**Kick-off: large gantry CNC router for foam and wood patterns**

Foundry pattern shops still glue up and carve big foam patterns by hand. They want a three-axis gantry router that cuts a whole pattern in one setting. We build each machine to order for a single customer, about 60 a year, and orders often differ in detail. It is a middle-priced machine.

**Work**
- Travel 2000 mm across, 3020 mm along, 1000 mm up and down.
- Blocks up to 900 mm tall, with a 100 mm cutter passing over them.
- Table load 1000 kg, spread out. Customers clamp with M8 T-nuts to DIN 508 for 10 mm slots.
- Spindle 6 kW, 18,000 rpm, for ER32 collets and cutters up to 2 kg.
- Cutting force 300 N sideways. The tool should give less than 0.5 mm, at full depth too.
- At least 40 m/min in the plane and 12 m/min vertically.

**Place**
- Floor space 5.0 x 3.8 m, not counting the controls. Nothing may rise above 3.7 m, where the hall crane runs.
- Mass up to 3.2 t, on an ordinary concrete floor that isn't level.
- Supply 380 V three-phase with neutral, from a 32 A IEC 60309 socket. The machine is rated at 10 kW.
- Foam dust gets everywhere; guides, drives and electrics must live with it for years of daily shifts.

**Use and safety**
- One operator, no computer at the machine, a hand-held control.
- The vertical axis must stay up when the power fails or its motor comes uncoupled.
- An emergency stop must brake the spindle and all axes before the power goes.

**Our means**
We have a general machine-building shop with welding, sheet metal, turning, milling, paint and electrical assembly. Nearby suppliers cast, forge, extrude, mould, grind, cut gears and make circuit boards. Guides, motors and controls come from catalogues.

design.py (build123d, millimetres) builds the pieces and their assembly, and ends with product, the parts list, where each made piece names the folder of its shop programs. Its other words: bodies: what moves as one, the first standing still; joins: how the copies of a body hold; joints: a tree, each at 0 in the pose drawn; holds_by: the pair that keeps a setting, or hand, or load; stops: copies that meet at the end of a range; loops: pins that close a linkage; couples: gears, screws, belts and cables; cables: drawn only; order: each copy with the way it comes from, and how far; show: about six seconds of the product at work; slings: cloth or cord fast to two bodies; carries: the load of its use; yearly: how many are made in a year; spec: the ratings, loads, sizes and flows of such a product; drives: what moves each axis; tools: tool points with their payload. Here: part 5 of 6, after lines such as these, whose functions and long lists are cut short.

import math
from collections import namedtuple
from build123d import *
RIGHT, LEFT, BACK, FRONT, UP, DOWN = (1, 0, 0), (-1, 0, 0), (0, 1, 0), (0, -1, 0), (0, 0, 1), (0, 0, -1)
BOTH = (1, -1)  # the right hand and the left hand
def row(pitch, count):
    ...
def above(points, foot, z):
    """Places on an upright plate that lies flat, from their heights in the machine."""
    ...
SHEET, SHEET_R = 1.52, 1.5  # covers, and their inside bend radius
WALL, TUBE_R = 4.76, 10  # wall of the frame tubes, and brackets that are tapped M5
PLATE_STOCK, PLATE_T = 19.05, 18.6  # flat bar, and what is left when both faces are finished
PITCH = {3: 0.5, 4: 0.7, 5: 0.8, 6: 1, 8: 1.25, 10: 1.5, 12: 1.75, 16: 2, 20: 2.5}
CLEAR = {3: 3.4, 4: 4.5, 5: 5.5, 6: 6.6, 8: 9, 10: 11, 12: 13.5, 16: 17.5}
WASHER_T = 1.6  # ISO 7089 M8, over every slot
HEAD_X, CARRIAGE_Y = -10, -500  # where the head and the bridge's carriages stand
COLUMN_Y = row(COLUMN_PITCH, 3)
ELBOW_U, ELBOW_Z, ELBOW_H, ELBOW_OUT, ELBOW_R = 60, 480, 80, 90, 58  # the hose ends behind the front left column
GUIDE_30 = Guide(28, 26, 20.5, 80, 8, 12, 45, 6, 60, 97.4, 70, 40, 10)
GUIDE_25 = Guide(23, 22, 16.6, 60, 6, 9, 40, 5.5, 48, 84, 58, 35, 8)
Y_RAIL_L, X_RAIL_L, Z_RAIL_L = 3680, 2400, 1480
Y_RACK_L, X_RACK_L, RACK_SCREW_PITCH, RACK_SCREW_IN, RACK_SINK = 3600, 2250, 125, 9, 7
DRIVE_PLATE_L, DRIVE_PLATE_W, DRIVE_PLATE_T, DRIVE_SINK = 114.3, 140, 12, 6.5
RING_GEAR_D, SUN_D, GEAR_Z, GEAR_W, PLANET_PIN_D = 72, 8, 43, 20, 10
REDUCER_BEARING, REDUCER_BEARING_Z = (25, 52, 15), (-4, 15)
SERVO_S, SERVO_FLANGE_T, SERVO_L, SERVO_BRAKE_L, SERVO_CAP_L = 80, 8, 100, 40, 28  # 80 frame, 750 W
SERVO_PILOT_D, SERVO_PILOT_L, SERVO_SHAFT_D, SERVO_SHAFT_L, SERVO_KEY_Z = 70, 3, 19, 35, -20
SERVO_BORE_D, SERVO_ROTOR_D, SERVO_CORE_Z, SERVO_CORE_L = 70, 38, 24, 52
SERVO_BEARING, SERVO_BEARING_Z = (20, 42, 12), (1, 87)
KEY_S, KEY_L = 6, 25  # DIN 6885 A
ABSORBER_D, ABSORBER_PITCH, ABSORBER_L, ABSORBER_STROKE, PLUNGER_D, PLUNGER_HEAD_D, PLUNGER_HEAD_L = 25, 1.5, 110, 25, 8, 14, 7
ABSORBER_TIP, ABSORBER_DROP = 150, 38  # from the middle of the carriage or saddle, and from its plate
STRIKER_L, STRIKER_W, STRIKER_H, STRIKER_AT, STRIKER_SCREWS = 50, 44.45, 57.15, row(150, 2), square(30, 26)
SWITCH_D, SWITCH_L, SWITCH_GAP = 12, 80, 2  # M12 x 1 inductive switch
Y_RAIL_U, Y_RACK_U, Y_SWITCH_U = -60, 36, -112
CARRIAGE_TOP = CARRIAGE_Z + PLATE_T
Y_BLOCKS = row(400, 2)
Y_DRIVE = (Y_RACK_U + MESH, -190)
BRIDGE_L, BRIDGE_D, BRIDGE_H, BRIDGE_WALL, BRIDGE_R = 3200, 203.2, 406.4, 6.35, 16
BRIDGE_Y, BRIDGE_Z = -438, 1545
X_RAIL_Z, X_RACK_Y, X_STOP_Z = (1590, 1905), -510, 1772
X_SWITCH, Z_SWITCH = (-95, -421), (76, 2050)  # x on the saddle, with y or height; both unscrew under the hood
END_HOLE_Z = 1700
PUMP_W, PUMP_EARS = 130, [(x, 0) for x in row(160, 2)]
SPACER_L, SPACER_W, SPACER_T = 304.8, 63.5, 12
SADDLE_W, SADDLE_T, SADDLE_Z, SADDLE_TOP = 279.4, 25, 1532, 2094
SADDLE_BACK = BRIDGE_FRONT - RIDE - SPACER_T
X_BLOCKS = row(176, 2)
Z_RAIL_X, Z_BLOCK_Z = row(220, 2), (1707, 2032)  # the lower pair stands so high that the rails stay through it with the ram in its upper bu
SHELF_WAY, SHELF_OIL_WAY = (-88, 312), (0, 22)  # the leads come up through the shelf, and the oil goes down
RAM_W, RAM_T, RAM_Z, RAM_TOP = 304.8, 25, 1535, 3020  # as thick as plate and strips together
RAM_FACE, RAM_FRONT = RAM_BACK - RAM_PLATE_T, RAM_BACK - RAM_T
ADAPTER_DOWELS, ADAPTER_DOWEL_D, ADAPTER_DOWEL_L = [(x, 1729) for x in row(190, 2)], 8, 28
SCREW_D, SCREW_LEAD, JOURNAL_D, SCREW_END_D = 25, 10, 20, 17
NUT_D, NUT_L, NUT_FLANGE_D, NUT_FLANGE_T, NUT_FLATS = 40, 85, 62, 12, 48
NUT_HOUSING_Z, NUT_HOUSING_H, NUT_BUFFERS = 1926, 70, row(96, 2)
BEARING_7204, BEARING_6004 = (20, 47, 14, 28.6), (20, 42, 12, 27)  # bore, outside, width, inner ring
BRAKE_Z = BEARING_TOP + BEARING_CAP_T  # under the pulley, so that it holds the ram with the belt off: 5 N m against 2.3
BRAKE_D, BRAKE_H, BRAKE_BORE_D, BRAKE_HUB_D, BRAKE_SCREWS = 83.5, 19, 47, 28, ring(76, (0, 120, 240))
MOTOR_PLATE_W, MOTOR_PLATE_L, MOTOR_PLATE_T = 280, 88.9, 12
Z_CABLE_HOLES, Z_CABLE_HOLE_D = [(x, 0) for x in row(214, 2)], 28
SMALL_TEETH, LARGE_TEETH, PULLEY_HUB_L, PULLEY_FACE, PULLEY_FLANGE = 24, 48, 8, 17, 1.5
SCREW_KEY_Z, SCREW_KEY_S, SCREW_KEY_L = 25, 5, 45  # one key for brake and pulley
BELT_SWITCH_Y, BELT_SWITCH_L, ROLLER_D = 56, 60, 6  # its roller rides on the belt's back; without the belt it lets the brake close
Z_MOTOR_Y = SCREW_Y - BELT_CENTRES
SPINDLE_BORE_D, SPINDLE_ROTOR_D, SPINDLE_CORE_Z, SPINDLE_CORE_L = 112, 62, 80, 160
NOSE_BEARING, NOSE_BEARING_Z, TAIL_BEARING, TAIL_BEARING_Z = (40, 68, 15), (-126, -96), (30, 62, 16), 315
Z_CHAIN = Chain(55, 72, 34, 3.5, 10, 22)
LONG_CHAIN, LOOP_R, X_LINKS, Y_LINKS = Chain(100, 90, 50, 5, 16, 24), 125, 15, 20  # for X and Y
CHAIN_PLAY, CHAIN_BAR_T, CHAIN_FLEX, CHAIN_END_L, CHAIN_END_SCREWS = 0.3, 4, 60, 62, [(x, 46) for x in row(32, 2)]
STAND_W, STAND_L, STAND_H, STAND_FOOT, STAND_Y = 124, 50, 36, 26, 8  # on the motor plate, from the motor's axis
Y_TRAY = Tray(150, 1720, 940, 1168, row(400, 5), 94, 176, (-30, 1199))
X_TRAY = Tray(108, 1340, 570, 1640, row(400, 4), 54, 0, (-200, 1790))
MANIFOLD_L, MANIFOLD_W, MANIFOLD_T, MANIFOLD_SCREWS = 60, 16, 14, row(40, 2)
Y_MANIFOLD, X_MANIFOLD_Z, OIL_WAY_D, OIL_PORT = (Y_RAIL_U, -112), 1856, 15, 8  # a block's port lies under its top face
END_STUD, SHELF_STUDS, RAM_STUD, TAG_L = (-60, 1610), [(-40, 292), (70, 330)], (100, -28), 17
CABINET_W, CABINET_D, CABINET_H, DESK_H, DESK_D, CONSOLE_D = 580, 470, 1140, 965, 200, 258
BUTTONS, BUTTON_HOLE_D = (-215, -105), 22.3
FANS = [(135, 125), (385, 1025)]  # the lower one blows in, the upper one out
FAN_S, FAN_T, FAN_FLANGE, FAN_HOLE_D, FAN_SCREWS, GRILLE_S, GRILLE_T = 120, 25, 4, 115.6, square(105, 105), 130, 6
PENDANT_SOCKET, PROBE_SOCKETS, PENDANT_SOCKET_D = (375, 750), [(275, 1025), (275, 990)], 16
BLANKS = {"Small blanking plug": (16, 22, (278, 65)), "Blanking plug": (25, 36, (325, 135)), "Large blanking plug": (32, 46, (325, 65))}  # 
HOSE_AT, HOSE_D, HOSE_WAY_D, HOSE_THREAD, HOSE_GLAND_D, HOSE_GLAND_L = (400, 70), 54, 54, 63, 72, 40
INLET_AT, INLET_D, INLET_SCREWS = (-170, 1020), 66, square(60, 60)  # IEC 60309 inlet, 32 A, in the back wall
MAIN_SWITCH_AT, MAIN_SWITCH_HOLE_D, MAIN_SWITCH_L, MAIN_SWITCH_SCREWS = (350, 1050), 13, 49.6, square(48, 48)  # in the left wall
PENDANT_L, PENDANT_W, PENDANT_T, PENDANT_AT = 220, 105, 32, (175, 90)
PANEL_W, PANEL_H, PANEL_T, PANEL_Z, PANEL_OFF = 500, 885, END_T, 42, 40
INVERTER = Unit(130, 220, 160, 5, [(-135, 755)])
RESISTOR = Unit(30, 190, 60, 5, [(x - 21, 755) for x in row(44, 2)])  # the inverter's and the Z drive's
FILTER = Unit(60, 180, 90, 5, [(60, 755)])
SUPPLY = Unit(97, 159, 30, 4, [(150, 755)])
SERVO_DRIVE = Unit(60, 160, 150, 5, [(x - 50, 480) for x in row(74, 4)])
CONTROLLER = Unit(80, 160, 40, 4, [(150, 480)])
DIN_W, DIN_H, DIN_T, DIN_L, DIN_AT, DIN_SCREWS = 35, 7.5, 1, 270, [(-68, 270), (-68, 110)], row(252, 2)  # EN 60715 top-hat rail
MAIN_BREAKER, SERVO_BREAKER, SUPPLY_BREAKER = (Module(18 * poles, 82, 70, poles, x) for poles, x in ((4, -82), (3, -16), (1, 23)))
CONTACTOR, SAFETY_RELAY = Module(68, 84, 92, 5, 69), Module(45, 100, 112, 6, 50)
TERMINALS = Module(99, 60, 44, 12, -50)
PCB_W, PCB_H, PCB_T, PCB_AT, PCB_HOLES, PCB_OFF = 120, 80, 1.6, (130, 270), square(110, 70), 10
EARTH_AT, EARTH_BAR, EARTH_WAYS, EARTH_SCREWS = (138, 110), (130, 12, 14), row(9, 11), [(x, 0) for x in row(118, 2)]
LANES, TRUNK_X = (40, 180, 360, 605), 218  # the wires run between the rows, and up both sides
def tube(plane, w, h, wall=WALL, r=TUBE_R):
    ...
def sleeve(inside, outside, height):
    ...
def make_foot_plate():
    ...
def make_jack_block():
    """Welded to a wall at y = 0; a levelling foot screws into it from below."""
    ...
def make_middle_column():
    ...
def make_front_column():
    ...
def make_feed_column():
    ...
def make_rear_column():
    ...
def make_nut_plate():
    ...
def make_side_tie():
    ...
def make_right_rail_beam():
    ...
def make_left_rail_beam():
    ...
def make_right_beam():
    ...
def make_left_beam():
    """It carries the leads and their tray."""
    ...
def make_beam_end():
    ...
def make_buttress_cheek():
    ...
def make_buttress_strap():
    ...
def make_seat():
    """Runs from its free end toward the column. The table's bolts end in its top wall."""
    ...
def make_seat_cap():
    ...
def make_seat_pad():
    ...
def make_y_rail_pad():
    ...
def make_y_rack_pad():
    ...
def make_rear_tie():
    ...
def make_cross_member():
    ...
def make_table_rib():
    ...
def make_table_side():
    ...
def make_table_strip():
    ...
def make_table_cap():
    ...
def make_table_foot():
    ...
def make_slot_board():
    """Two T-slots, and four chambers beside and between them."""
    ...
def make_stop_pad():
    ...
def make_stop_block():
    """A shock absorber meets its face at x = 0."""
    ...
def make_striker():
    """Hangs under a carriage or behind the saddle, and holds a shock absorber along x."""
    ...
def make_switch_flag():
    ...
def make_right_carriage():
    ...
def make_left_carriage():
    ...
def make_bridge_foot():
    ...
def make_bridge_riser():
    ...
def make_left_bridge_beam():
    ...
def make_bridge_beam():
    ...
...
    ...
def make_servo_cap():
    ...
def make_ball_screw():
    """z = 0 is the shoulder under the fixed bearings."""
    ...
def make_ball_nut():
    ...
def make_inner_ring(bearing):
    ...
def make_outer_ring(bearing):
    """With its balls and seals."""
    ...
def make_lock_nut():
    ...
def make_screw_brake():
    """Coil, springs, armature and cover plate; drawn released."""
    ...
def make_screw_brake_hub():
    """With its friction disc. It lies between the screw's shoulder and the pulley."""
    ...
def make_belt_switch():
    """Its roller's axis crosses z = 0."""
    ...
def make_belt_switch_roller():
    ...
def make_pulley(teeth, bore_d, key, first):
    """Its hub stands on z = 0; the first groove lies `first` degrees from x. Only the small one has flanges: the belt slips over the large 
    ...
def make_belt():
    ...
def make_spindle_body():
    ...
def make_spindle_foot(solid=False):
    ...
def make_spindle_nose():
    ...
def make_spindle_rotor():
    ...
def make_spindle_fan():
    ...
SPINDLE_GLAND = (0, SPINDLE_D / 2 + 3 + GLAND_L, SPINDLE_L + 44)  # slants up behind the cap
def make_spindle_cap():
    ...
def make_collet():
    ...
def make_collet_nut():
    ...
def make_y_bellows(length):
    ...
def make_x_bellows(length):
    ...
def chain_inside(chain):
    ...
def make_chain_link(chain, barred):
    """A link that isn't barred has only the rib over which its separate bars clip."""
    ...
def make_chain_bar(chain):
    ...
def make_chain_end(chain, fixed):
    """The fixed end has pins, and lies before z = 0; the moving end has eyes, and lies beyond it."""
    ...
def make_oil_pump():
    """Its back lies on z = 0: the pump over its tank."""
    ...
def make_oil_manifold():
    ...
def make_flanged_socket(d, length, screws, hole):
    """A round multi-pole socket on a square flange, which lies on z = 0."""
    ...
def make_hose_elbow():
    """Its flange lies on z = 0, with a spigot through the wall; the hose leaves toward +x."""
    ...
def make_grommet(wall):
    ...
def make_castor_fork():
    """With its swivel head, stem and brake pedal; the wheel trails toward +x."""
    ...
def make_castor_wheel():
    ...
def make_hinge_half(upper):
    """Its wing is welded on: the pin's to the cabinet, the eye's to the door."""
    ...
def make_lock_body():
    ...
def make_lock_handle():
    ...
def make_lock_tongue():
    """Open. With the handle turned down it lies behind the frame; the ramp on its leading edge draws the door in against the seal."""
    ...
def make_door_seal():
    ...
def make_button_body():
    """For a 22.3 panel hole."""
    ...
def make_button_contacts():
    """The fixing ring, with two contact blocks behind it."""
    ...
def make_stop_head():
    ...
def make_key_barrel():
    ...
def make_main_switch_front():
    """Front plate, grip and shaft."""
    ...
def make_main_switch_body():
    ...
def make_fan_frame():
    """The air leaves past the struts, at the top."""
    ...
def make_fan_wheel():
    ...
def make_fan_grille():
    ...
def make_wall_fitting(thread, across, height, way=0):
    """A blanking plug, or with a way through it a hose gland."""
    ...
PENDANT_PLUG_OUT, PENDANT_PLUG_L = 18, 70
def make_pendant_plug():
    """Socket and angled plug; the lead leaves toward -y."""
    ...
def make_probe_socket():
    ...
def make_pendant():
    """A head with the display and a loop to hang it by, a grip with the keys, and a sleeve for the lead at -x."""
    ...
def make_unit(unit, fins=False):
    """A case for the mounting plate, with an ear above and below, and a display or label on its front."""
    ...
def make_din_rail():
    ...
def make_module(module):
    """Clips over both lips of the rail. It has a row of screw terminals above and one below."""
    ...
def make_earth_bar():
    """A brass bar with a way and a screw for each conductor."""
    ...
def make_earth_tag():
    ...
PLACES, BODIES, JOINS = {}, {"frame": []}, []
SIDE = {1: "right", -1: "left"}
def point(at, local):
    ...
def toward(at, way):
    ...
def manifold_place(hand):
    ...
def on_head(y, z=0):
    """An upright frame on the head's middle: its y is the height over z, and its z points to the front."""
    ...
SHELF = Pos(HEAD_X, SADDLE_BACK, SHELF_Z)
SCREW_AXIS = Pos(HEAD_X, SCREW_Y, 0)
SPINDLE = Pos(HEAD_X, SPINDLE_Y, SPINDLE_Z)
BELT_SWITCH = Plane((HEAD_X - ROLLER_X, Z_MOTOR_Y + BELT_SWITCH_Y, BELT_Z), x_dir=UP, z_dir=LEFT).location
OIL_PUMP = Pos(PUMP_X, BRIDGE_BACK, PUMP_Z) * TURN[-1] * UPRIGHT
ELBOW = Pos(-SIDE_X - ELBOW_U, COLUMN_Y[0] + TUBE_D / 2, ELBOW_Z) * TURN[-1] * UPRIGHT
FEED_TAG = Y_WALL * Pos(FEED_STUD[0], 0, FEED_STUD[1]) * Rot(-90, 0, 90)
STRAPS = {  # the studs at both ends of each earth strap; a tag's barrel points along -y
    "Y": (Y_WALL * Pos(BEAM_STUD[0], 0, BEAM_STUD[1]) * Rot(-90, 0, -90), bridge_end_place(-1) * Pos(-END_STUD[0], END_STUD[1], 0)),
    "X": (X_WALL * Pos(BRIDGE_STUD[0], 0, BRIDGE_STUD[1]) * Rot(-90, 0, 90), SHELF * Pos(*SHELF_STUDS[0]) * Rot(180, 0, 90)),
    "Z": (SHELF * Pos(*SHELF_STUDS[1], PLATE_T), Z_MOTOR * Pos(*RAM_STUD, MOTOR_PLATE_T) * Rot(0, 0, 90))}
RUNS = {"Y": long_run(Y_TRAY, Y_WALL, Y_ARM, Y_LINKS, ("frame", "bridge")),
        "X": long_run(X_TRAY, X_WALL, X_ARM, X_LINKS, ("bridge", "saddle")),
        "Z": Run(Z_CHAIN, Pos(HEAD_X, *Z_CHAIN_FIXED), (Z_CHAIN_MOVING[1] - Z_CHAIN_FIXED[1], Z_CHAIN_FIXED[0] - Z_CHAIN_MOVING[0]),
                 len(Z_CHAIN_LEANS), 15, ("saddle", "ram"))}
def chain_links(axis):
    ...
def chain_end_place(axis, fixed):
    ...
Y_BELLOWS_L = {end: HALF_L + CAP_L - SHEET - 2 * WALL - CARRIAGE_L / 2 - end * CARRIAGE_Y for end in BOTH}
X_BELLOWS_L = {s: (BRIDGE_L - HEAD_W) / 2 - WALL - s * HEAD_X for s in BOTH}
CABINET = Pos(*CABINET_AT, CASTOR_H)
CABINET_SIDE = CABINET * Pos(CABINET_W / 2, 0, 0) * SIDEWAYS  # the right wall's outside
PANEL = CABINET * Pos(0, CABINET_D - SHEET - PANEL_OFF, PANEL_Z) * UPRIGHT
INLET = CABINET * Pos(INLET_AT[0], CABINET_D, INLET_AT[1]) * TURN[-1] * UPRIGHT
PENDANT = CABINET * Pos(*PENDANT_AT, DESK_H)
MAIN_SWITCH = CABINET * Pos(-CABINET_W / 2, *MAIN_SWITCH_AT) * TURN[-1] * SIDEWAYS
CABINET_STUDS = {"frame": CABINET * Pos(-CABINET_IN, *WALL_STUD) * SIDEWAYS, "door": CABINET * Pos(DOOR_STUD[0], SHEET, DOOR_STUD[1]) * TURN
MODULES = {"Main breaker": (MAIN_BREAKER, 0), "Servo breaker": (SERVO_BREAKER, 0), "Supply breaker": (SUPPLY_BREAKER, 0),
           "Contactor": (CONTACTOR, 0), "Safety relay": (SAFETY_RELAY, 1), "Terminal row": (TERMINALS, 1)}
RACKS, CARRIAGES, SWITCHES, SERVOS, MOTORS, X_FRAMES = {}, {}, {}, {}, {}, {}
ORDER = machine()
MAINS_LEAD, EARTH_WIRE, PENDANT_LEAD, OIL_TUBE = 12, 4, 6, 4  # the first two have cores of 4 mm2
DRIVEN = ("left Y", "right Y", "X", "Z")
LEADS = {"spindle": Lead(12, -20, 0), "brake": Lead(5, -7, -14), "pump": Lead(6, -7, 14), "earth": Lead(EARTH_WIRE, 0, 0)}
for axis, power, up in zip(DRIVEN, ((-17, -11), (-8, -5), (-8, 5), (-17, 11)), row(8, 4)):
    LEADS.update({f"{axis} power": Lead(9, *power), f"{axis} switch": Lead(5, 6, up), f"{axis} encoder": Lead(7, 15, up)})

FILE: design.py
Z_CHAIN_SIDES = {"brake": -23, "spindle": -11, "Z power": 3, "Z encoder": 13}
FEED_R, BUNDLE_R = 58, 52  # bends of the bundle's middle, before and after the Y chain


def rounded(corners, radius, at=Pos()):
    """Points and headings along straight runs between the corners, which are rounded."""
    corners = [point(at, corner) for corner in corners]
    ways = [(b - a).normalized() for a, b in zip(corners, corners[1:])]
    stations = [(corners[0], ways[0])]
    for corner, before, after in zip(corners[1:], ways, ways[1:]):
        cut = radius * math.tan(math.radians(before.get_angle(after)) / 2)
        stations += [(corner - before * cut, before), (corner + after * cut, after)]
    stations.append((corners[-1], ways[-1]))
    kept = stations[:1]
    for place, way in stations[1:]:
        if (place - kept[-1][0]).dot(kept[-1][1] + way) > 2:
            kept.append((place, way))
    return kept


def station(body, place, way):
    return [body, [round(v, 1) for v in place], [round(v, 3) for v in way]]


def leg(body, corners, radius, at=Pos()):
    return [station(body, *pair) for pair in rounded(corners, radius, at)]


def bundle(side, stations):
    """Sections of a bundle that doesn't twist: z is its heading, and x begins as `side`."""
    sections, side, last = [], Vector(side), stations[0][1]
    for place, way in stations:
        side, last = side - (last + way) * (side.dot(way) / (1 + last.dot(way))), way
        sections.append(Plane(place, x_dir=side, z_dir=way).location)
    return sections


def spot(section, lead):
    return point(section, (lead.side, lead.up, 0))


def beside(body, sections, lead):
    return [station(body, spot(at, lead), toward(at, UP)) for at in sections]


def in_chain(axis, side, up=0):
    """Through the middle of every link, `side` along its pins."""
    return [station(f"{axis} link {i + 1}", point(at, (side, up, RUNS[axis].chain.pitch / 2)), toward(at, UP)) for i, at in enumerate(chain_links(axis))]


def cable(d, *legs, finish="black rubber"):
    return {"d": d, "finish": finish, "through": [station for stations in legs for station in stations]}


def chain_mouth(axis, fixed, side=0):
    return point(chain_end_place(axis, fixed), (side, 0, -20 if fixed else 20))


def hose_way():
    start, end = point(CABINET_SIDE, (*HOSE_AT, HOSE_GLAND_L)), point(ELBOW, (ELBOW_OUT, 0, ELBOW_H))
    floor, rise = HOSE_D / 2, end.X - 3 * HOSE_D - 8
    return rounded([start, start + (70, 0, 0), (-1950, -1600, floor), (rise, end.Y, floor), (rise, end.Y, end.Z), end], 3 * HOSE_D)


def feed_way():
    """From the cabinet's gland through the hose, up the column and along the beam to the Y chain."""
    hose, (x, y, z), (out, high), lane = hose_way(), point(ELBOW, (0, 0, ELBOW_H)), Y_TRAY.hole, chain_mouth("Y", True)
    corners = [hose[-1][0], (x, y, z), (x, COLUMN_Y[0], z), (x, COLUMN_Y[0], high), (x, out, high), (lane.X, out, high), (lane.X, out + 130, lane.Z), lane]
    gland = point(CABINET_SIDE, (*HOSE_AT, -10)), Vector(RIGHT)
    return bundle(RIGHT, [gland, *hose[1:], *rounded(corners, FEED_R)[1:]][::-1])[::-1]


def bridge_way():
    """From the Y chain up the end plate, along inside the beam, and out of its back down to the X chain."""
    leave, (out, high), lane = chain_mouth("Y", False), X_TRAY.hole, chain_mouth("X", True)
    corners = [leave, (leave.X, BRIDGE_Y, leave.Z), (leave.X, BRIDGE_Y, END_HOLE_Z), (out - 300, BRIDGE_Y, END_HOLE_Z), (out - 130, BRIDGE_Y, high),
               (out, BRIDGE_Y, high), (out, lane.Y, high), (out, lane.Y, lane.Z), lane]
    return bundle(RIGHT, rounded(corners, BUNDLE_R))


def saddle_way():
    """From the X chain up through the shelf."""
    leave, hole = chain_mouth("X", False), point(SHELF, (*SHELF_WAY, PLATE_T + 1))
    return bundle(FRONT, rounded([leave, leave - (CHAIN_END_L - 20, 0, 0), (hole.X, hole.Y, leave.Z), hole], BUNDLE_R))


FEED_WAY, BRIDGE_WAY, SADDLE_WAY = feed_way(), bridge_way(), saddle_way()


def lead_end(axis, kind):
    return point(SWITCHES[axis], (0, 0, SWITCH_L)) if kind == "switch" else point(SERVOS[axis], SERVO_PLUGS[kind])


def bridge_leg(name, lead):
    """The left Y drive and the pump are reached from the riser outside the end plate; the right Y drive through the beam."""
    axis, _, kind = name.rpartition(" ")
    way = BRIDGE_WAY[:5 if axis == "right Y" else 3]
    x, y, z = start = spot(way[-1], lead)
    if name == "pump":
        end = point(OIL_PUMP, (PUMP_W / 2, 45, 30))
        corners = [(x, y, z + 50), (x, end.Y, END_HOLE_Z), (x, end.Y, end.Z)]
    else:
        end = lead_end(axis, kind)
        if axis == "right Y":
            x = BRIDGE_L / 2 + 28 + 16 * ("switch", "encoder", "power").index(kind)
        else:
            z = END_HOLE_Z if kind == "switch" else end.Z
        corners = [(x, y, z), (x, end.Y, z)]
        if kind == "switch" or axis == "right Y":
            corners.append((end.X, end.Y, z) if kind == "switch" else (x, end.Y, end.Z))
    return beside("bridge", way[:-1], lead) + leg("bridge", [start, *corners, end], 3 * lead.d)


def saddle_leg(name, lead):
    """Over the shelf to the X motor, a switch or the Z chain."""
    x, y, z = start = spot(SADDLE_WAY[-1], lead)
    if name in Z_CHAIN_SIDES:
        end = chain_mouth("Z", True, Z_CHAIN_SIDES[name])
        corners = [(x, y, z + 30), (x, end.Y - 4, z + 100), end - (0, 0, 85)]
    else:
        end = lead_end(*name.split())
        if name == "X switch":
            corners = [(x, y, end.Z + 45), end + (0, 0, 45)]
        elif name == "Z switch":
            corners = [(x, y, end.Z), (x, y - 60, end.Z), (end.X, y - 60, end.Z)]
        else:
            corners = [(x, y, z + 40), (x, end.Y + 40, end.Z - 50), end + (0, 40, 0)]
    return beside("saddle", SADDLE_WAY[:-1], lead) + leg("saddle", [start, *corners, end], 3 * lead.d)


def ram_leg(name, lead):
    """Out over the chain stand, and down inside the ram's box."""
    leave, over = chain_mouth("Z", False, Z_CHAIN_SIDES[name]), RAM_TOP + MOTOR_PLATE_T + STAND_H + 8 + 12 * (name in ("brake", "Z encoder"))
    x, y = HEAD_X + Z_CABLE_HOLES[name != "spindle"][0], Z_MOTOR_Y + {"Z power": -6, "Z encoder": 6}.get(name, 0)
    if name == "brake":
        end = point(BELT_SWITCH, (0, 2.5, ROLLER_D / 2 + 1 + BELT_SWITCH_L))
        x, y, corners = end.X - 20, end.Y, [end - (20, 0, 0)]
    elif name == "spindle":
        end, wall = point(SPINDLE, SPINDLE_GLAND), RAM_FRONT - 4
        corners = [(x, y, 2600), (x, wall, 2400), (HEAD_X, wall, 2150), (HEAD_X, wall, end.Z + wall - end.Y)]
    else:
        end = lead_end(*name.split())
        corners = [(x, y, end.Z)]
        end = (end.X, y, end.Z)
    return leg("ram", [leave, (leave.X, leave.Y, over), (x, y, over), *corners, end], 3 * lead.d)


def machine_leads():
    """Each runs in one length from its terminal in the cabinet to its motor, brake or switch."""
    ends = {"spindle": under(INVERTER, -45), "brake": terminal(1), "pump": terminal(3), "earth": earth_way(1)}
    for i, axis in enumerate(DRIVEN):
        ends.update({f"{axis} power": under(SERVO_DRIVE, -16, i), f"{axis} encoder": under(SERVO_DRIVE, 16, i), f"{axis} switch": pcb(5 * i - 23)})
    for i, (name, lead) in enumerate(LEADS.items()):
        first, mouth = tail(ends[name], i), point(PANEL.inverse(), spot(FEED_WAY[0], lead))
        trunk = [Vector(trunk_x(1, i), first[-1].Y, first[-1].Z)] if first[-1].Y > EARTH_AT[1] else []
        legs = [leg("frame", [*first, *trunk, (trunk_x(1, i), mouth.Y, mouth.Z), mouth], 3 * lead.d, PANEL)]
        if name == "earth":
            stud = tag_lead(FEED_TAG)
            inside = [at for at in FEED_WAY if at.position.Y < Y_TRAY.hole[0] - 1]  # it leaves the bundle at the beam's side
            x, y, z = inside[-1].position
            corners = [(x, y, z), (x, Y_TRAY.hole[0], z), (stud[-1].X, Y_TRAY.hole[0], z), *stud[::-1]]
            yield cable(lead.d, *legs, beside("frame", inside[1:-1], lead), leg("frame", corners, 3 * lead.d), finish="green plastic")
            continue
        legs += [beside("frame", FEED_WAY[1:], lead), in_chain("Y", lead.side, lead.up)]
        if name == "pump" or " Y " in name:
            legs.append(bridge_leg(name, lead))
        else:
            legs += [beside("bridge", BRIDGE_WAY, lead), in_chain("X", lead.side, lead.up), saddle_leg(name, lead)]
        if name in Z_CHAIN_SIDES:
            legs += [in_chain("Z", Z_CHAIN_SIDES[name]), ram_leg(name, lead)]
        yield cable(lead.d, *legs)
    start, end = point(BELT_SWITCH, (0, -2.5, ROLLER_D / 2 + 1 + BELT_SWITCH_L)), point(SCREW_AXIS, (-BRAKE_D / 2, 0, BRAKE_Z + 14))
    yield cable(LEADS["brake"].d, leg("ram", [start, start - (20, 0, 0), (start.X - 20, end.Y, end.Z), end], 3 * LEADS["brake"].d))


def tag_lead(at):
    """Out of an earth tag's barrel, and off its face."""
    return [point(at, (0, -TAG_L, 2.5)), point(at, (0, -TAG_L - 16, 2.5)), point(at, (0, -TAG_L - 22, 22))]


def earth_straps():
    """The earth goes on from stud to stud, beside the leads in each chain."""
    bend = 3 * EARTH_WIRE
    for axis, (first, last) in STRAPS.items():
        side = chain_inside(RUNS[axis].chain) / 2 - EARTH_WIRE
        start, end = tag_lead(first), tag_lead(last)[::-1]
        enter, leave = ([point(chain_end_place(axis, fixed), (side, 0, z)) for z in along] for fixed, along in ((True, (-75, -20)), (False, (20, 45))))
        if axis == "Y":
            leave[1] = Vector(leave[1].X, end[0].Y, leave[1].Z)
        elif axis == "Z":
            leave[1:] = [leave[0] - (0, 0, 50), Vector(end[0].X, end[0].Y + 25, leave[0].Z - 70)]
        yield cable(EARTH_WIRE, leg(RUNS[axis].bodies[0], start + enter, bend), in_chain(axis, side), leg(RUNS[axis].bodies[1], leave + end, bend),
                    finish="green plastic")

def oil_tubes():
    def tube(*legs):
        return cable(OIL_TUBE, *legs, finish="white plastic")

    bend, back, below = 3 * OIL_TUBE, on_head(SADDLE_BACK), BRIDGE_Z - OIL_TUBE
    for i, s in enumerate(BOTH):  # along under the beam, and down beside each riser
        at, outlet = manifold_place(s), point(OIL_PUMP, (PUMP_W / 2, 10 + 15 * i, 20))
        x, y, z = at.position
        down, lane, drop, low = outlet.X - 30 - 10 * i, BRIDGE_Y + 38, x - s * 60, CARRIAGE_TOP + 58
        corners = [outlet, (down, outlet.Y, outlet.Z), (down, outlet.Y, below), (down, lane, below), (drop, lane, below), (drop, lane, low), (drop, y, low), (x, y, low)]
        yield tube(leg("bridge", [*corners, (x, y, z)], bend))
        for end, block in zip((-1, 1), Y_BLOCKS):
            port = block - end * GUIDE_30.block_l / 2 - Y_MANIFOLD[1]
            yield tube(leg("bridge", [(end * MANIFOLD_L / 2, 0, -OIL_PORT), (port, 0, -OIL_PORT)], bend, at))
    side, outlet = OIL_TUBE - chain_inside(LONG_CHAIN) / 2, point(OIL_PUMP, (-PUMP_W / 2, 10, 50))
    lane, leave = chain_mouth("X", True, side), chain_mouth("X", False, side)
    feed = [outlet, (X_TRAY.hole[0] - 130, outlet.Y, outlet.Z), (X_TRAY.hole[0] - 70, lane.Y, lane.Z), lane]
    (x, y), over, inner, gap = (SHELF_WAY[0] - 12, SHELF_WAY[1] + 20), PLATE_T + 14, -DRIVE_PLATE_W / 2 - 8, SPACER_T + OIL_PORT
    shelf = [(x, y, -20), (x, y, over), (x - 25, y - 25, over), (x - 25, y - 70, over), (inner, y - 110, over), (inner, gap, over), (0, gap, over)]
    onward = [leave, (HEAD_X + x, leave.Y, leave.Z), *[point(SHELF, corner) for corner in shelf],
              *[point(back, (0, z, -off)) for z, off in ((X_MANIFOLD_Z + 26, gap), (X_MANIFOLD_Z, gap + 16), (X_MANIFOLD_Z, MANIFOLD_T))]]
    yield tube(leg("bridge", feed, bend), in_chain("X", side), leg("saddle", onward, bend))
    mid, front, port = -MANIFOLD_T / 2, SADDLE_T + OIL_PORT, X_BLOCKS[1] - GUIDE_30.block_l / 2
    for s, rail in zip((-1, 1), Z_RAIL_X):
        x, (lower, upper) = s * 22, X_RAIL_Z
        ways = [[(x, X_MANIFOLD_Z, -MANIFOLD_T), (x, X_MANIFOLD_Z + 8, -gap), (x, upper, -gap), (s * port, upper, -gap)],
                [(x, X_MANIFOLD_Z - MANIFOLD_W / 2, mid), (x, 1700, mid), (x, 1640, -gap), (x, lower, -gap), (s * port, lower, -gap)]]
        for end, block in zip((-1, 1), Z_BLOCK_Z):
            z = X_MANIFOLD_Z + end * 2.2
            ways.append([(s * MANIFOLD_L / 2, z, mid), (rail - s * 2, z, mid), (rail - s * 2, z, front), (rail, block - end * GUIDE_25.block_l / 2, front)])
        for corners in ways:
            yield tube(leg("saddle", corners, bend, back))
    nut = NUT_HOUSING_Z + NUT_HOUSING_H + NUT_FLANGE_T / 2
    corners = [(MANIFOLD_L / 2, X_MANIFOLD_Z, mid - 4), (Z_RAIL_X[1] + 2, X_MANIFOLD_Z, mid - 4), (Z_RAIL_X[1] + 2, X_MANIFOLD_Z, front + 5), (74, 1920, front),
               (74, nut, front), (45, nut, front), (NUT_FLANGE_D * 0.42, nut, front + 6)]
    yield tube(leg("saddle", corners, bend, back))


def outside_cables():
    yield cable(HOSE_D, [station("frame", *pair) for pair in hose_way()])
    lead = point(CABINET.inverse() * PENDANT, (-PENDANT_L / 2, 0, PENDANT_T / 2))
    wall, plug = CABINET_W / 2 + PENDANT_PLUG_OUT, (PENDANT_SOCKET[0], PENDANT_SOCKET[1] - PENDANT_PLUG_L)
    loops = [(20, -35, lead.Z), (110, -45, 850), (170, -45, 690), (270, -40, 500), (wall + 15, -20, 330), (wall + 15, 10, 215), (wall + 10, 190, 225),
             (wall + 10, 390, 150), (wall + 20, 300, 25), (wall + 25, 170, 25), (wall + 25, 150, 150), (wall + 20, 330, 130), (wall, 200, 270),
             (wall, 215, 370), (wall, 390, 540)]
    corners = [lead, (loops[0][0], lead.Y, lead.Z), *loops, (wall, plug[0], plug[1] - 60), (wall, *plug)]
    yield cable(PENDANT_LEAD, leg("frame", corners, 45, CABINET))


# In the cabinet, places are on the mounting plate. Each wire leaves its terminal for the next lane between the rows, and changes lanes up a side.

def under(unit, x, i=0):
    return unit.places[i][0] + x, unit.places[i][1] - unit.h / 2, -1


def on_rail(piece, pole, way):
    module, rail = MODULES[piece]
    return DIN_AT[rail][0] + module.x + row(module.w / module.poles, module.poles)[pole], DIN_AT[rail][1] + way * module.h / 2, way


def terminal(pole):
    return on_rail("Terminal row", pole, 1)


def pcb(x):
    return PCB_AT[0] + x, PCB_AT[1] - PCB_H / 2, -1


def earth_way(i):
    x, y, z = EARTH_AT[0] + EARTH_WAYS[i], EARTH_AT[1] - EARTH_BAR[1] / 2, PANEL_T + EARTH_BAR[2] / 2
    return [Vector(x, y, z), Vector(x, y - 24, z), Vector(x, LANES[0] + 2 * i, 24)]


def stub(at, local, way):
    return [point(PANEL.inverse() * at, place) for place in (local, Vector(local) + way)]


def tail(end, i):
    """From a terminal into its lane; `i` spreads the wires over the lane."""
    deep = 20 + 4 * (i % 3)
    if isinstance(end, list):
        return end
    x, y, way = end
    lane = min((lane for lane in LANES if (lane - y) * way > 0), key=lambda lane: abs(lane - y))
    return [Vector(x, y, deep), Vector(x, lane + 5 * (i % 5 - 2), deep)]


def trunk_x(side, i):
    return math.copysign(TRUNK_X, side) + 5 * (i % 5 - 2)


def cabinet_wires():
    def safety(pole, way=1):
        return on_rail("Safety relay", pole, way)

    def route(i, start, end):
        first, last = tail(start, i), tail(end, i)
        x, deep, rise = trunk_x(first[-1].X + last[-1].X, i), 20 + 4 * (i % 3), last[-1].Y - first[-1].Y
        slants = [math.copysign(min(abs(way[-1].Z - deep), abs(rise) / 3), s * rise) for way, s in zip((first, last), BOTH)]  # from a wall to the plate
        between = [Vector(x, way[-1].Y + slant, deep) for way, slant in zip((first, last), slants) if rise]
        return [*first, *between, *last[::-1]]

    drives = range(len(DRIVEN))
    buttons = [stub(CABINET * CONSOLE.location * Pos(x, 0, 0), (0, 0, -SHEET - 46), (0, 0, -25)) for x in BUTTONS]
    wall, door = (tag_lead(PANEL.inverse() * at * Pos(0, 0, 1)) for at in CABINET_STUDS.values())
    line, load = (stub(MAIN_SWITCH, (x, 0, -SHEET - MAIN_SWITCH_L), (0, 0, -40)) for x in (-14, 14))
    yield cable(MAINS_LEAD, leg("frame", [*stub(INLET, (0, 0, -20), (0, 0, -70)), *line[::-1]], 3 * MAINS_LEAD, PANEL), finish="black plastic")
    earthed = [stub(INLET, (16, 0, -20), (0, 0, -40)), wall, under(INVERTER, -58), under(FILTER, 0), under(SUPPLY, -40), *[under(SERVO_DRIVE, -28, i) for i in drives]]
    wires = [
        (MAINS_LEAD, "black", load, on_rail("Main breaker", 3, 1)), (MAINS_LEAD, "black", on_rail("Main breaker", 3, -1), under(FILTER, -20)),
        (MAINS_LEAD, "black", under(FILTER, 20), on_rail("Contactor", 1, 1)), (MAINS_LEAD, "black", on_rail("Contactor", 1, -1), under(INVERTER, -2)),
        (MAINS_LEAD, "black", on_rail("Contactor", 2, -1), on_rail("Servo breaker", 1, -1)), (8, "black", under(INVERTER, 18), under(RESISTOR, 0)),
        (6, "black", on_rail("Contactor", 2, 1), on_rail("Supply breaker", 0, 1)), (6, "black", on_rail("Supply breaker", 0, -1), under(SUPPLY, -30)),
        *[(EARTH_WIRE, "green", end, earth_way(i + 2)) for i, end in enumerate(earthed)],
        (5, "red", under(SUPPLY, 30), terminal(8)), (4, "red", terminal(9), under(CONTROLLER, 32)), (4, "red", terminal(10), pcb(-44)),
        (5, "grey", under(CONTROLLER, -32), under(INVERTER, 40)), (5, "grey", pcb(8), under(CONTROLLER, 24)),
        (3, "blue", under(SERVO_DRIVE, 8, -1), pcb(26)), (4, "red", pcb(37), terminal(0)), (4, "red", under(SERVO_DRIVE, -8, -1), terminal(0)),
        (3, "grey", terminal(2), under(CONTROLLER, 28)), (4, "red", pcb(48), safety(0, -1)), (4, "red", safety(1, -1), pcb(43)),
        (5, "blue", buttons[0], safety(0)), (5, "blue", buttons[1], safety(1)), (4, "blue", safety(2), on_rail("Contactor", 4, -1)),
        (4, "blue", safety(3), on_rail("Contactor", 3, -1)), (4, "blue", safety(4), under(CONTROLLER, -36)), (4, "blue", safety(4), under(INVERTER, 50)),
        (4, "blue", safety(5), under(INVERTER, 58)), *[(4, "blue", safety(5), under(SERVO_DRIVE, 0, i)) for i in drives],
        *[(2.5, colour, stub(CABINET_SIDE * Pos(*place), (x, 1 - FAN_S / 2, -SHEET - FAN_T), (0, 0, -20)), terminal(pole)) for place in FANS
          for colour, x, pole in (("red", -4, 7), ("blue", 4, 5))],
        *[(5, "grey", stub(CABINET_SIDE * Pos(*place), (0, 0, -10), (0, 0, -70)), under(CONTROLLER, 16 - 4 * i))
          for i, place in enumerate([PENDANT_SOCKET, *PROBE_SOCKETS])],
        *[(7, "black", on_rail("Servo breaker", (2, 2, 0, 1)[i], 1), under(SERVO_DRIVE, -24, i)) for i in drives],
        *[(5, "grey", under(SERVO_DRIVE, 24, i), under(CONTROLLER, -24 + 8 * i)) for i in drives],
        (4, "red", terminal(11), safety(2, -1)), (5, "black", under(SERVO_DRIVE, -4, -1), under(RESISTOR, 0, 1))]
    for i, (d, colour, start, end) in enumerate(wires):
        yield cable(d, leg("frame", route(i, start, end), 3 * d, PANEL), finish=f"{colour} plastic")
    loop = [*earth_way(0), Vector(-TRUNK_X, LANES[0], 24), Vector(-TRUNK_X, LANES[0], 260), door[-1] + (0, -110, -40)]  # the door's earth hangs in a loop
    yield cable(EARTH_WIRE, leg("frame", loop, 3 * EARTH_WIRE, PANEL)[:-1], leg("door", [loop[-1], *door[::-1]], 3 * EARTH_WIRE, PANEL)[1:], finish="green plastic")


CABLES = [*outside_cables(), *machine_leads(), *earth_straps(), *oil_tubes(), *cabinet_wires()]


def copies(piece, shape):
    return [place * shape for place in PLACES[piece]]


if __name__ == "__main__":
    assembly = Compound(children=[
        *copies("Y bellows rear", make_y_bellows(Y_BELLOWS_L[1])),  # Y bellows rear
        *copies("Y bellows front", make_y_bellows(Y_BELLOWS_L[-1])),  # Y bellows front
        *copies("X bellows right", make_x_bellows(X_BELLOWS_L[1])),  # X bellows right
        *copies("X bellows left", make_x_bellows(X_BELLOWS_L[-1])),  # X bellows left
        *copies("Foot plate", make_foot_plate()),  # Foot plate
        *copies("Front column", make_front_column()),  # Front column
        *copies("Middle column", make_middle_column()),  # Middle column
        *copies("Rear column", make_rear_column()),  # Rear column
        *copies("Nut plate", make_nut_plate()),  # Nut plate
        *copies("Side tie", make_side_tie()),  # Side tie
        *copies("Right beam", make_right_beam()),  # Right beam
        *copies("Right rail beam", make_right_rail_beam()),  # Right rail beam
        *copies("Beam end", make_beam_end()),  # Beam end
        *copies("Buttress cheek", make_buttress_cheek()),  # Buttress cheek
        *copies("Buttress strap", make_buttress_strap()),  # Buttress strap
        *copies("Seat", make_seat()),  # Seat
        *copies("Seat cap", make_seat_cap()),  # Seat cap
        *copies("Seat pad", make_seat_pad()),  # Seat pad
        *copies("Jack block", make_jack_block()),  # Jack block
        *copies("Y rail pad", make_y_rail_pad()),  # Y rail pad
        *copies("Y rack pad", make_y_rack_pad()),  # Y rack pad
        *copies("Stop pad", make_stop_pad()),  # Stop pad
        *copies("Levelling foot", make_levelling_foot()),  # Levelling foot
        *copies("Jack nut", make_nut(20, 30, 10)),  # Jack nut
        *copies("Feed column", make_feed_column()),  # Feed column
        *copies("Left beam", make_left_beam()),  # Left beam
        *copies("Left rail beam", make_left_rail_beam()),  # Left rail beam
        *copies("Cross member", make_cross_member()),  # Cross member
        *copies("Table side", make_table_side()),  # Table side
        *copies("Table rib", make_table_rib()),  # Table rib
        *copies("Table strip", make_table_strip()),  # Table strip
        *copies("Table cap", make_table_cap()),  # Table cap
        *copies("Table foot", make_table_foot()),  # Table foot
        *copies("Washer M16", sleeve(17, 30, 3)),  # Washer M16
        *copies("Slot board", make_slot_board()),  # Slot board
        *copies("Rear tie", make_rear_tie()),  # Rear tie
        *copies("Y rail", make_rail(GUIDE_30, Y_RAIL_L)),  # Y rail
        *copies("Y rack", make_rack(Y_RACK_L)),  # Y rack
        *copies("Switch flag", make_switch_flag()),  # Switch flag
        *copies("Stop block", make_stop_block()),  # Stop block
        *copies("Guide block 30", make_guide_block(GUIDE_30)),  # Guide block 30
        *copies("Guide seal 30", make_guide_seal(GUIDE_30)),  # Guide seal 30
        *copies("Striker", make_striker()),  # Striker
        *copies("Shock absorber", make_shock_absorber()),  # Shock absorber
        *copies("Absorber plunger", make_absorber_plunger()),  # Absorber plunger
        *copies("Oil manifold", make_oil_manifold()),  # Oil manifold
        *copies("Right carriage", make_right_carriage()),  # Right carriage
        *copies("Pinion guard", make_pinion_guard()),  # Pinion guard
        *copies("Left carriage", make_left_carriage()),  # Left carriage
        *copies("Beam grommet", make_grommet(WALL)),  # Beam grommet
        *copies("Y tray", make_y_tray()),  # Y tray
        *copies("Long chain fixed end", make_chain_end(LONG_CHAIN, True)),  # Long chain fixed end
        *copies("Nyloc nut M5", make_nyloc_nut(5, 8, 4.7, 6.2)),  # Nyloc nut M5
        *copies("Bridge beam", make_bridge_beam()),  # Bridge beam
        *copies("Left bridge beam", make_left_bridge_beam()),  # Left bridge beam
        *copies("Right bridge beam", make_right_bridge_beam()),  # Right bridge beam
        *copies("Bridge rib", make_bridge_rib()),  # Bridge rib
        *copies("Bridge end", make_bridge_end()),  # Bridge end
        *copies("Bridge riser", make_bridge_riser()),  # Bridge riser
        *copies("Bridge foot", make_bridge_foot()),  # Bridge foot
        *copies("X rail pad", make_x_rail_pad()),  # X rail pad
        *copies("X rack pad", make_x_rack_pad()),  # X rack pad
        *copies("Dowel 10x36", make_dowel(10, 36)),  # Dowel 10x36
        *copies("X rail", make_rail(GUIDE_30, X_RAIL_L)),  # X rail
        *copies("X rack", make_rack(X_RACK_L)),  # X rack
        *copies("X tray", make_x_tray()),  # X tray
        *copies("Bridge grommet", make_grommet(BRIDGE_WALL)),  # Bridge grommet
        *copies("Saddle plate", make_saddle_plate()),  # Saddle plate
        *copies("Guide block 25", make_guide_block(GUIDE_25)),  # Guide block 25
        *copies("Guide seal 25", make_guide_seal(GUIDE_25)),  # Guide seal 25
        *copies("Shelf", make_shelf()),  # Shelf
        *copies("Gusset", make_gusset()),  # Gusset
        *copies("Block spacer", make_block_spacer()),  # Block spacer
        *copies("Proximity switch", make_proximity_switch()),  # Proximity switch
        *copies("Switch nut", make_nut(SWITCH_D, 17, 4)),  # Switch nut
        *copies("Ram plate", make_ram_plate()),  # Ram plate
        *copies("Ram strip", make_ram_strip()),  # Ram strip
        *copies("Ram box", make_ram_box()),  # Ram box
        *copies("Motor pad", make_motor_pad()),  # Motor pad
        *copies("Dowel 8x28", make_dowel(ADAPTER_DOWEL_D, ADAPTER_DOWEL_L)),  # Dowel 8x28
        *copies("Rail riser", make_rail_riser()),  # Rail riser
        *copies("Z rail", make_rail(GUIDE_25, Z_RAIL_L)),  # Z rail
        *copies("Ball screw", make_ball_screw()),  # Ball screw
        *copies("Ball nut", make_ball_nut()),  # Ball nut
        *copies("Nut housing", make_nut_housing()),  # Nut housing
        *copies("Small buffer stud", make_buffer_stud()),  # Small buffer stud
        *copies("Small buffer", make_buffer_rubber()),  # Small buffer
        *copies("Bearing 6004 inner ring", make_inner_ring(BEARING_6004)),  # Bearing 6004 inner ring
        *copies("Bearing 6004 outer ring", make_outer_ring(BEARING_6004)),  # Bearing 6004 outer ring
        *copies("Circlip", make_circlip()),  # Circlip
        *copies("Low block", make_low_block()),  # Low block
        *copies("Top block", make_top_block()),  # Top block
        *copies("Bearing 7204 inner ring", make_inner_ring(BEARING_7204)),  # Bearing 7204 inner ring
        *copies("Bearing 7204 outer ring", make_outer_ring(BEARING_7204)),  # Bearing 7204 outer ring
        *copies("Lock nut", make_lock_nut()),  # Lock nut
        *copies("Bearing cap", make_bearing_cap()),  # Bearing cap
        *copies("Key 5x5x45", make_key(SCREW_KEY_S, SCREW_KEY_L)),  # Key 5x5x45
        *copies("Screw brake", make_screw_brake()),  # Screw brake
        *copies("Screw brake hub", make_screw_brake_hub()),  # Screw brake hub
        *copies("Cover rest", make_cover_rest()),  # Cover rest
        *copies("Motor plate", make_motor_plate()),  # Motor plate
        *copies("Washer M8", sleeve(8.4, 16, WASHER_T)),  # Washer M8
        *copies("Z servo case", make_servo_case()),  # Z servo case
        *copies("Z servo stator", make_stator(SERVO_BORE_D, SERVO_ROTOR_D, SERVO_CORE_Z, SERVO_CORE_L, 8)),  # Z servo stator
        *copies("Z servo encoder", sleeve(SERVO_BEARING[0] + 0.2, 50, 14)),  # Z servo encoder
        *copies("Z servo cap", make_servo_cap()),  # Z servo cap
        *copies("Z servo brake", make_servo_brake()),  # Z servo brake
        *copies("Z servo rotor", make_servo_rotor(SERVO_BRAKE_L)),  # Z servo rotor
        *copies("Z servo bearing", sleeve(*SERVO_BEARING)),  # Z servo bearing
        *copies("Key 6x6x25", make_key(KEY_S, KEY_L)),  # Key 6x6x25
        *copies("Motor pulley", make_pulley(SMALL_TEETH, SERVO_SHAFT_D, KEY_S, -90)),  # Motor pulley
        *copies("Set screw M5x6", make_set_screw(5, 6)),  # Set screw M5x6
        *copies("Screw pulley", make_pulley(LARGE_TEETH, SCREW_END_D, SCREW_KEY_S, 90 + 180 / LARGE_TEETH)),  # Screw pulley
        *copies("Belt", make_belt()),  # Belt
        *copies("Chain stand", make_chain_stand()),  # Chain stand
        *copies("Belt guard", make_belt_guard()),  # Belt guard
        *copies("Belt switch", make_belt_switch()),  # Belt switch
        *copies("Belt switch roller", make_belt_switch_roller()),  # Belt switch roller
        *copies("X chain arm", make_x_chain_arm()),  # X chain arm
        *copies("Long chain moving end", make_chain_end(LONG_CHAIN, False)),  # Long chain moving end
        *copies("Drive plate", make_drive_plate()),  # Drive plate
        *copies("Reducer carrier", make_reducer_carrier()),  # Reducer carrier
        *copies("Reducer sun", make_reducer_sun()),  # Reducer sun
        *copies("Reducer case", make_reducer_case()),  # Reducer case
        *copies("Reducer bearing", sleeve(*REDUCER_BEARING)),  # Reducer bearing
        *copies("Reducer planet", sleeve(PLANET_PIN_D + 0.04, (RING_GEAR_D - SUN_D) / 2 - 0.2, GEAR_W)),  # Reducer planet
        *copies("Pinion", make_pinion()),  # Pinion
        *copies("Set screw M6x6", make_set_screw(6, 6)),  # Set screw M6x6
        *copies("Thin nut M6", make_nut(6, 10, 3)),  # Thin nut M6
        *copies("Mesh block", make_mesh_block()),  # Mesh block
        *copies("Servo case", make_servo_case()),  # Servo case
        *copies("Servo stator", make_stator(SERVO_BORE_D, SERVO_ROTOR_D, SERVO_CORE_Z, SERVO_CORE_L, 8)),  # Servo stator
        *copies("Servo encoder", sleeve(SERVO_BEARING[0] + 0.2, 50, 14)),  # Servo encoder
        *copies("Servo cap", make_servo_cap()),  # Servo cap
        *copies("Servo rotor", make_servo_rotor()),  # Servo rotor
        *copies("Servo bearing", sleeve(*SERVO_BEARING)),  # Servo bearing
        *copies("Oil pump", make_oil_pump()),  # Oil pump
        *copies("Chain post", make_chain_post()),  # Chain post
        *copies("Z chain fixed end", make_chain_end(Z_CHAIN, True)),  # Z chain fixed end
        *copies("Earth tag", make_earth_tag()),  # Earth tag
        *copies("Hose elbow", make_hose_elbow()),  # Hose elbow
        *copies("Saddle hood", make_saddle_hood()),  # Saddle hood
        *copies("Hood front", make_hood_front()),  # Hood front
        *copies("Hood cheek", make_hood_cheek()),  # Hood cheek
        *copies("X bellows frame", make_x_bellows_frame()),  # X bellows frame
        *copies("Ram cover", make_ram_cover()),  # Ram cover
        *copies("Ram cheek", make_ram_cheek()),  # Ram cheek
        *copies("Clinch nut", make_clinch_nut()),  # Clinch nut
        *copies("Chain lid", make_chain_lid()),  # Chain lid
        *copies("Z chain moving end", make_chain_end(Z_CHAIN, False)),  # Z chain moving end
        *copies("Spindle adapter", make_spindle_adapter()),  # Spindle adapter
        *copies("Spindle stator", make_stator(SPINDLE_BORE_D, SPINDLE_ROTOR_D, SPINDLE_CORE_Z, SPINDLE_CORE_L, 30)),  # Spindle stator
        *copies("Spindle body", make_spindle_body()),  # Spindle body
        *copies("Spindle foot", make_spindle_foot()),  # Spindle foot
        *copies("Spindle nose", make_spindle_nose()),  # Spindle nose
        *copies("Spindle cap", make_spindle_cap()),  # Spindle cap
        *copies("Spindle nose bearing", sleeve(*NOSE_BEARING)),  # Spindle nose bearing
        *copies("Spindle tail bearing", sleeve(*TAIL_BEARING)),  # Spindle tail bearing
        *copies("Spindle rotor", make_spindle_rotor()),  # Spindle rotor
        *copies("Spindle fan", make_spindle_fan()),  # Spindle fan
        *copies("Collet", make_collet()),  # Collet
        *copies("Collet nut", make_collet_nut()),  # Collet nut
        *copies("Y bellows frame", make_y_bellows_frame()),  # Y bellows frame
        *copies("Cap hood", make_cap_hood()),  # Cap hood
        *copies("Cap bracket", make_cap_bracket()),  # Cap bracket
        *copies("Cap tray", make_cap_tray()),  # Cap tray
        *copies("Cap cheek", make_cap_cheek()),  # Cap cheek
        *copies("Cap frame", make_cap_frame()),  # Cap frame
        *copies("Side cover", make_side_cover()),  # Side cover
        *copies("Y chain arm", make_y_chain_arm()),  # Y chain arm
        *copies("Long chain link", make_chain_link(LONG_CHAIN, True)),  # Long chain link
        *copies("Z chain link", make_chain_link(Z_CHAIN, False)),  # Z chain link
        *copies("Z chain bar", make_chain_bar(Z_CHAIN)),  # Z chain bar
        *copies("Bellows trough", make_bellows_trough()),  # Bellows trough
        *copies("Bellows rail", make_bellows_rail()),  # Bellows rail
        *copies("Housing stay", make_housing_stay()),  # Housing stay
        *copies("X bellows end", make_x_bellows_end()),  # X bellows end
        *copies("Right housing", make_right_housing()),  # Right housing
        *copies("Housing cheek", make_housing_cheek()),  # Housing cheek
        *copies("Left housing", make_left_housing()),  # Left housing
        *copies("Cabinet floor", make_cabinet_floor()),  # Cabinet floor
        *copies("Cabinet shell", make_cabinet_shell()),  # Cabinet shell
        *copies("Cabinet front", make_cabinet_front()),  # Cabinet front
        *copies("Cabinet right side", make_cabinet_right_side()),  # Cabinet right side
        *copies("Cabinet left side", make_cabinet_left_side()),  # Cabinet left side
        *copies("Hinge pin half", make_hinge_half(False)),  # Hinge pin half
        *copies("Weld stud", make_weld_stud()),  # Weld stud
        *copies("Nut M5", make_nut(5, 8, 4.7)),  # Nut M5
        *copies("Castor fork", make_castor_fork()),  # Castor fork
        *copies("Castor wheel", make_castor_wheel()),  # Castor wheel
        *copies("Nyloc nut M10", make_nyloc_nut(10, 16, 8.4, 11.4)),  # Nyloc nut M10
        *copies("Fan frame", make_fan_frame()),  # Fan frame
        *copies("Fan wheel", make_fan_wheel()),  # Fan wheel
        *copies("Fan grille", make_fan_grille()),  # Fan grille
        *copies("Nyloc nut M4", make_nyloc_nut(4, 7, 3.2, 5)),  # Nyloc nut M4
        *copies("Pendant plug", make_pendant_plug()),  # Pendant plug
        *copies("Lock nut M16", make_nut(16, 22, 5)),  # Lock nut M16
        *copies("Hose gland", make_wall_fitting(HOSE_THREAD, HOSE_GLAND_D, HOSE_GLAND_L, HOSE_WAY_D)),  # Hose gland
        *copies("Lock nut M63", make_nut(63, 70, 5)),  # Lock nut M63
        *copies("Lock nut M32", make_nut(32, 36, 5)),  # Lock nut M32
        *copies("Probe socket", make_probe_socket()),  # Probe socket
        *copies("Small blanking plug", make_wall_fitting(*BLANKS["Small blanking plug"][:2], 10)),  # Small blanking plug
        *copies("Blanking plug", make_wall_fitting(*BLANKS["Blanking plug"][:2], 10)),  # Blanking plug
        *copies("Large blanking plug", make_wall_fitting(*BLANKS["Large blanking plug"][:2], 10)),  # Large blanking plug
        *copies("Lock nut M25", make_nut(25, 32, 5)),  # Lock nut M25
        *copies("Stop button body", make_button_body()),  # Stop button body
        *copies("Stop button head", make_stop_head()),  # Stop button head
        *copies("Stop button contacts", make_button_contacts()),  # Stop button contacts
        *copies("Key switch body", make_button_body()),  # Key switch body
        *copies("Key switch barrel", make_key_barrel()),  # Key switch barrel
        *copies("Key switch contacts", make_button_contacts()),  # Key switch contacts
        *copies("Main switch body", make_main_switch_body()),  # Main switch body
        *copies("Main switch front", make_main_switch_front()),  # Main switch front
        *copies("Mains inlet", make_flanged_socket(INLET_D, 70, INLET_SCREWS, CLEAR[5])),  # Mains inlet
        *copies("Plate spacer", make_spacer(6, 10, PANEL_OFF)),  # Plate spacer
        *copies("Mounting plate", make_mounting_plate()),  # Mounting plate
        *copies("Inverter", make_unit(INVERTER, fins=True)),  # Inverter
        *copies("Braking resistor", make_unit(RESISTOR)),  # Braking resistor
        *copies("Mains filter", make_unit(FILTER)),  # Mains filter
        *copies("Power supply", make_unit(SUPPLY)),  # Power supply
        *copies("Servo drive", make_unit(SERVO_DRIVE, fins=True)),  # Servo drive
        *copies("Controller", make_unit(CONTROLLER)),  # Controller
        *copies("DIN rail", make_din_rail()),  # DIN rail
        *copies("Main breaker", make_module(MAIN_BREAKER)),  # Main breaker
        *copies("Servo breaker", make_module(SERVO_BREAKER)),  # Servo breaker
        *copies("Supply breaker", make_module(SUPPLY_BREAKER)),  # Supply breaker
        *copies("Contactor", make_module(CONTACTOR)),  # Contactor
        *copies("Safety relay", make_module(SAFETY_RELAY)),  # Safety relay
        *copies("Terminal row", make_module(TERMINALS)),  # Terminal row
        *copies("Board spacer", make_spacer(3, 5.5, PCB_OFF, 6)),  # Board spacer

        *copies("Interface board", make_interface_board()),  # Interface board
        *copies("Earth bar", make_earth_bar()),  # Earth bar
        *copies("Cabinet door", make_cabinet_door()),  # Cabinet door
        *copies("Door stile", make_door_stile()),  # Door stile
        *copies("Door rail", make_door_rail()),  # Door rail
        *copies("Door peg", make_door_peg()),  # Door peg
        *copies("Door seal", make_door_seal()),  # Door seal
        *copies("Hinge eye half", make_hinge_half(True)),  # Hinge eye half
        *copies("Lock body", make_lock_body()),  # Lock body
        *copies("Lock handle", make_lock_handle()),  # Lock handle
        *copies("Lock nut M22", make_nut(22, 27, 5)),  # Lock nut M22
        *copies("Lock tongue", make_lock_tongue()),  # Lock tongue
        *copies("Pendant", make_pendant()),  # Pendant
        *copies("Bolt M16x35", make_screw("ISO4017", 16, 35)),  # Bolt M16x35
        *copies("Button screw M4x8", make_screw("ISO7380", 4, 8)),  # Button screw M4x8
        *copies("Button screw M4x10", make_screw("ISO7380", 4, 10)),  # Button screw M4x10
        *copies("Button screw M4x16", make_screw("ISO7380", 4, 16)),  # Button screw M4x16
        *copies("Button screw M4x40", make_screw("ISO7380", 4, 40)),  # Button screw M4x40
        *copies("Button screw M5x6", make_screw("ISO7380", 5, 6)),  # Button screw M5x6
        *copies("Button screw M5x8", make_screw("ISO7380", 5, 8)),  # Button screw M5x8
        *copies("Button screw M5x10", make_screw("ISO7380", 5, 10)),  # Button screw M5x10
        *copies("Button screw M5x12", make_screw("ISO7380", 5, 12)),  # Button screw M5x12
        *copies("Button screw M5x16", make_screw("ISO7380", 5, 16)),  # Button screw M5x16
        *copies("Button screw M6x10", make_screw("ISO7380", 6, 10)),  # Button screw M6x10
        *copies("Button screw M6x12", make_screw("ISO7380", 6, 12)),  # Button screw M6x12
        *copies("Button screw M6x16", make_screw("ISO7380", 6, 16)),  # Button screw M6x16
        *copies("Cap screw M3x6", make_screw("ISO4762", 3, 6)),  # Cap screw M3x6
        *copies("Cap screw M4x25", make_screw("ISO4762", 4, 25)),  # Cap screw M4x25
        *copies("Cap screw M5x20", make_screw("ISO4762", 5, 20)),  # Cap screw M5x20
        *copies("Cap screw M5x25", make_screw("ISO4762", 5, 25)),  # Cap screw M5x25
        *copies("Cap screw M6x16", make_screw("ISO4762", 6, 16)),  # Cap screw M6x16
        *copies("Cap screw M6x20", make_screw("ISO4762", 6, 20)),  # Cap screw M6x20
        *copies("Cap screw M6x25", make_screw("ISO4762", 6, 25)),  # Cap screw M6x25
        *copies("Cap screw M6x30", make_screw("ISO4762", 6, 30)),  # Cap screw M6x30
        *copies("Cap screw M6x35", make_screw("ISO4762", 6, 35)),  # Cap screw M6x35
        *copies("Cap screw M6x40", make_screw("ISO4762", 6, 40)),  # Cap screw M6x40
        *copies("Cap screw M8x16", make_screw("ISO4762", 8, 16)),  # Cap screw M8x16
        *copies("Cap screw M8x20", make_screw("ISO4762", 8, 20)),  # Cap screw M8x20
        *copies("Cap screw M8x25", make_screw("ISO4762", 8, 25)),  # Cap screw M8x25
        *copies("Cap screw M8x30", make_screw("ISO4762", 8, 30)),  # Cap screw M8x30
        *copies("Cap screw M8x35", make_screw("ISO4762", 8, 35)),  # Cap screw M8x35
        *copies("Cap screw M10x45", make_screw("ISO4762", 10, 45)),  # Cap screw M10x45
        *copies("Cap screw M12x25", make_screw("ISO4762", 12, 25)),  # Cap screw M12x25
        *copies("Cap screw M12x35", make_screw("ISO4762", 12, 35)),  # Cap screw M12x35
    ])

# ======== The product

STEEL, DC01, ALUMINIUM = "mild steel S235", "steel DC01", "aluminium 6061-T6"
WHITE, RED, BLACK, BLUE, GREY = "#e4e6ea paint", "#de3526 paint", "#17181b paint", "#27508f paint", "#cfd0cd paint"
MADE = {
    (STEEL, WHITE): ["Foot plate", "Front column", "Feed column", "Middle column", "Rear column", "Side tie", "Right beam", "Left beam", "Right rail beam",
                     "Left rail beam", "Beam end", "Buttress cheek", "Buttress strap", "Seat", "Seat cap", "Seat pad", "Jack block", "Y rail pad",
                     "Y rack pad", "Rear tie", "Cross member", "Table side", "Table rib", "Table strip", "Table cap", "Table foot", "Left bridge beam",
                     "Bridge beam", "Right bridge beam", "Bridge rib", "Bridge riser", "Bridge foot", "X rail pad", "X rack pad", "Stop pad", "Nut plate"],
    (STEEL, BLACK): ["Bridge end", "Cap frame", "Y bellows frame", "X bellows end", "Housing stay", "Chain post", "Y chain arm", "X chain arm"],
    (STEEL, RED): ["Ram plate", "Ram strip", "Ram box", "Motor pad"],
    (STEEL, GREY): ["Door stile", "Door rail", "Door peg"],
    (STEEL, "blackened steel"): ["Stop block", "Striker", "Switch flag", "Right carriage", "Left carriage", "Drive plate", "Mesh block", "Nut housing",
                                 "Top block", "Low block", "Bearing cap"],
    (STEEL, "zinc steel"): ["Rail riser"],
    (ALUMINIUM, "aluminium"): ["Saddle plate", "Block spacer", "Shelf", "Gusset", "Motor plate", "Cover rest"],
    (ALUMINIUM, RED): ["Spindle adapter"],
    ("aluminium 6063-T6", "aluminium"): ["Slot board"],
    (DC01, RED): ["Side cover", "Cap hood", "Cap bracket", "Cap tray", "Cap cheek", "Right housing", "Left housing", "Housing cheek", "Saddle hood",
                  "Hood front", "Hood cheek", "Ram cover", "Ram cheek"],
    (DC01, BLACK): ["X bellows frame", "Bellows rail", "Chain stand", "Chain lid", "Belt guard", "Pinion guard", "Y tray", "X tray"],
    (DC01, BLUE): ["Bellows trough"],
    (DC01, GREY): ["Cabinet shell", "Cabinet left side", "Cabinet right side", "Cabinet front", "Cabinet floor", "Cabinet door"],
    ("aluminium 5052-H32", "aluminium"): ["Mounting plate"],
    ("FR4", "green plastic"): ["Interface board"]}
PIECES = {name: {"folder": name.lower().replace(" ", "_"), "material": material, "finish": finish}
          for (material, finish), names in MADE.items() for name in names}


def thread(d, start, way, length, male=False, pitch=None):
    end = Vector(start) + Vector(way) * length
    return {"male": male, "d": d, "pitch": pitch or PITCH[d], "from": [round(v, 3) for v in start], "to": [round(v, 3) for v in end]}


def threads(d, starts, way, length):
    return [thread(d, start, way, length) for start in starts]


def buy(name, parts):
    """A unit as it is sold. Each part has its material, finish and grams, and its threads if it has any."""
    for piece, (material, finish, grams, *listed) in parts.items():
        PIECES[piece] = {"bought": name, "material": material, "finish": finish, "grams": grams, **({"threads": listed[0]} if listed else {})}


for hand in BOTH:  # fine threads for the proximity switches and the shock absorbers
    PIECES[f"{SIDE[hand].title()} carriage"]["threads"] = [thread(SWITCH_D, (hand * Y_SWITCH_U, Y_DRIVE[1], 0), UP, PLATE_T, pitch=1)]
PIECES["Saddle plate"]["threads"] = [thread(SWITCH_D, above([Z_SWITCH], SADDLE_Z, 0)[0], UP, SADDLE_T, pitch=1)]
PIECES["Shelf"]["threads"] = [thread(SWITCH_D, (*SHELF_SWITCH, 0), UP, PLATE_T, pitch=1)]
PIECES["Striker"]["threads"] = [thread(ABSORBER_D, (STRIKER_L / 2, 0, -ABSORBER_DROP), LEFT, STRIKER_L, pitch=ABSORBER_PITCH)]
HARD, ALU, PLASTIC = ("bearing steel", "ground steel"), ("aluminium 6061", "aluminium"), ("PA6", "black plastic")
for name in PLACES:
    kind, _, size = name.rpartition(" ")
    if kind in SCREW_KINDS:
        PIECES[name] = {"bought": f"{SCREW_KINDS[kind]} {size}", "finish": "zinc steel" if kind == "Button screw" else "blackened steel"}
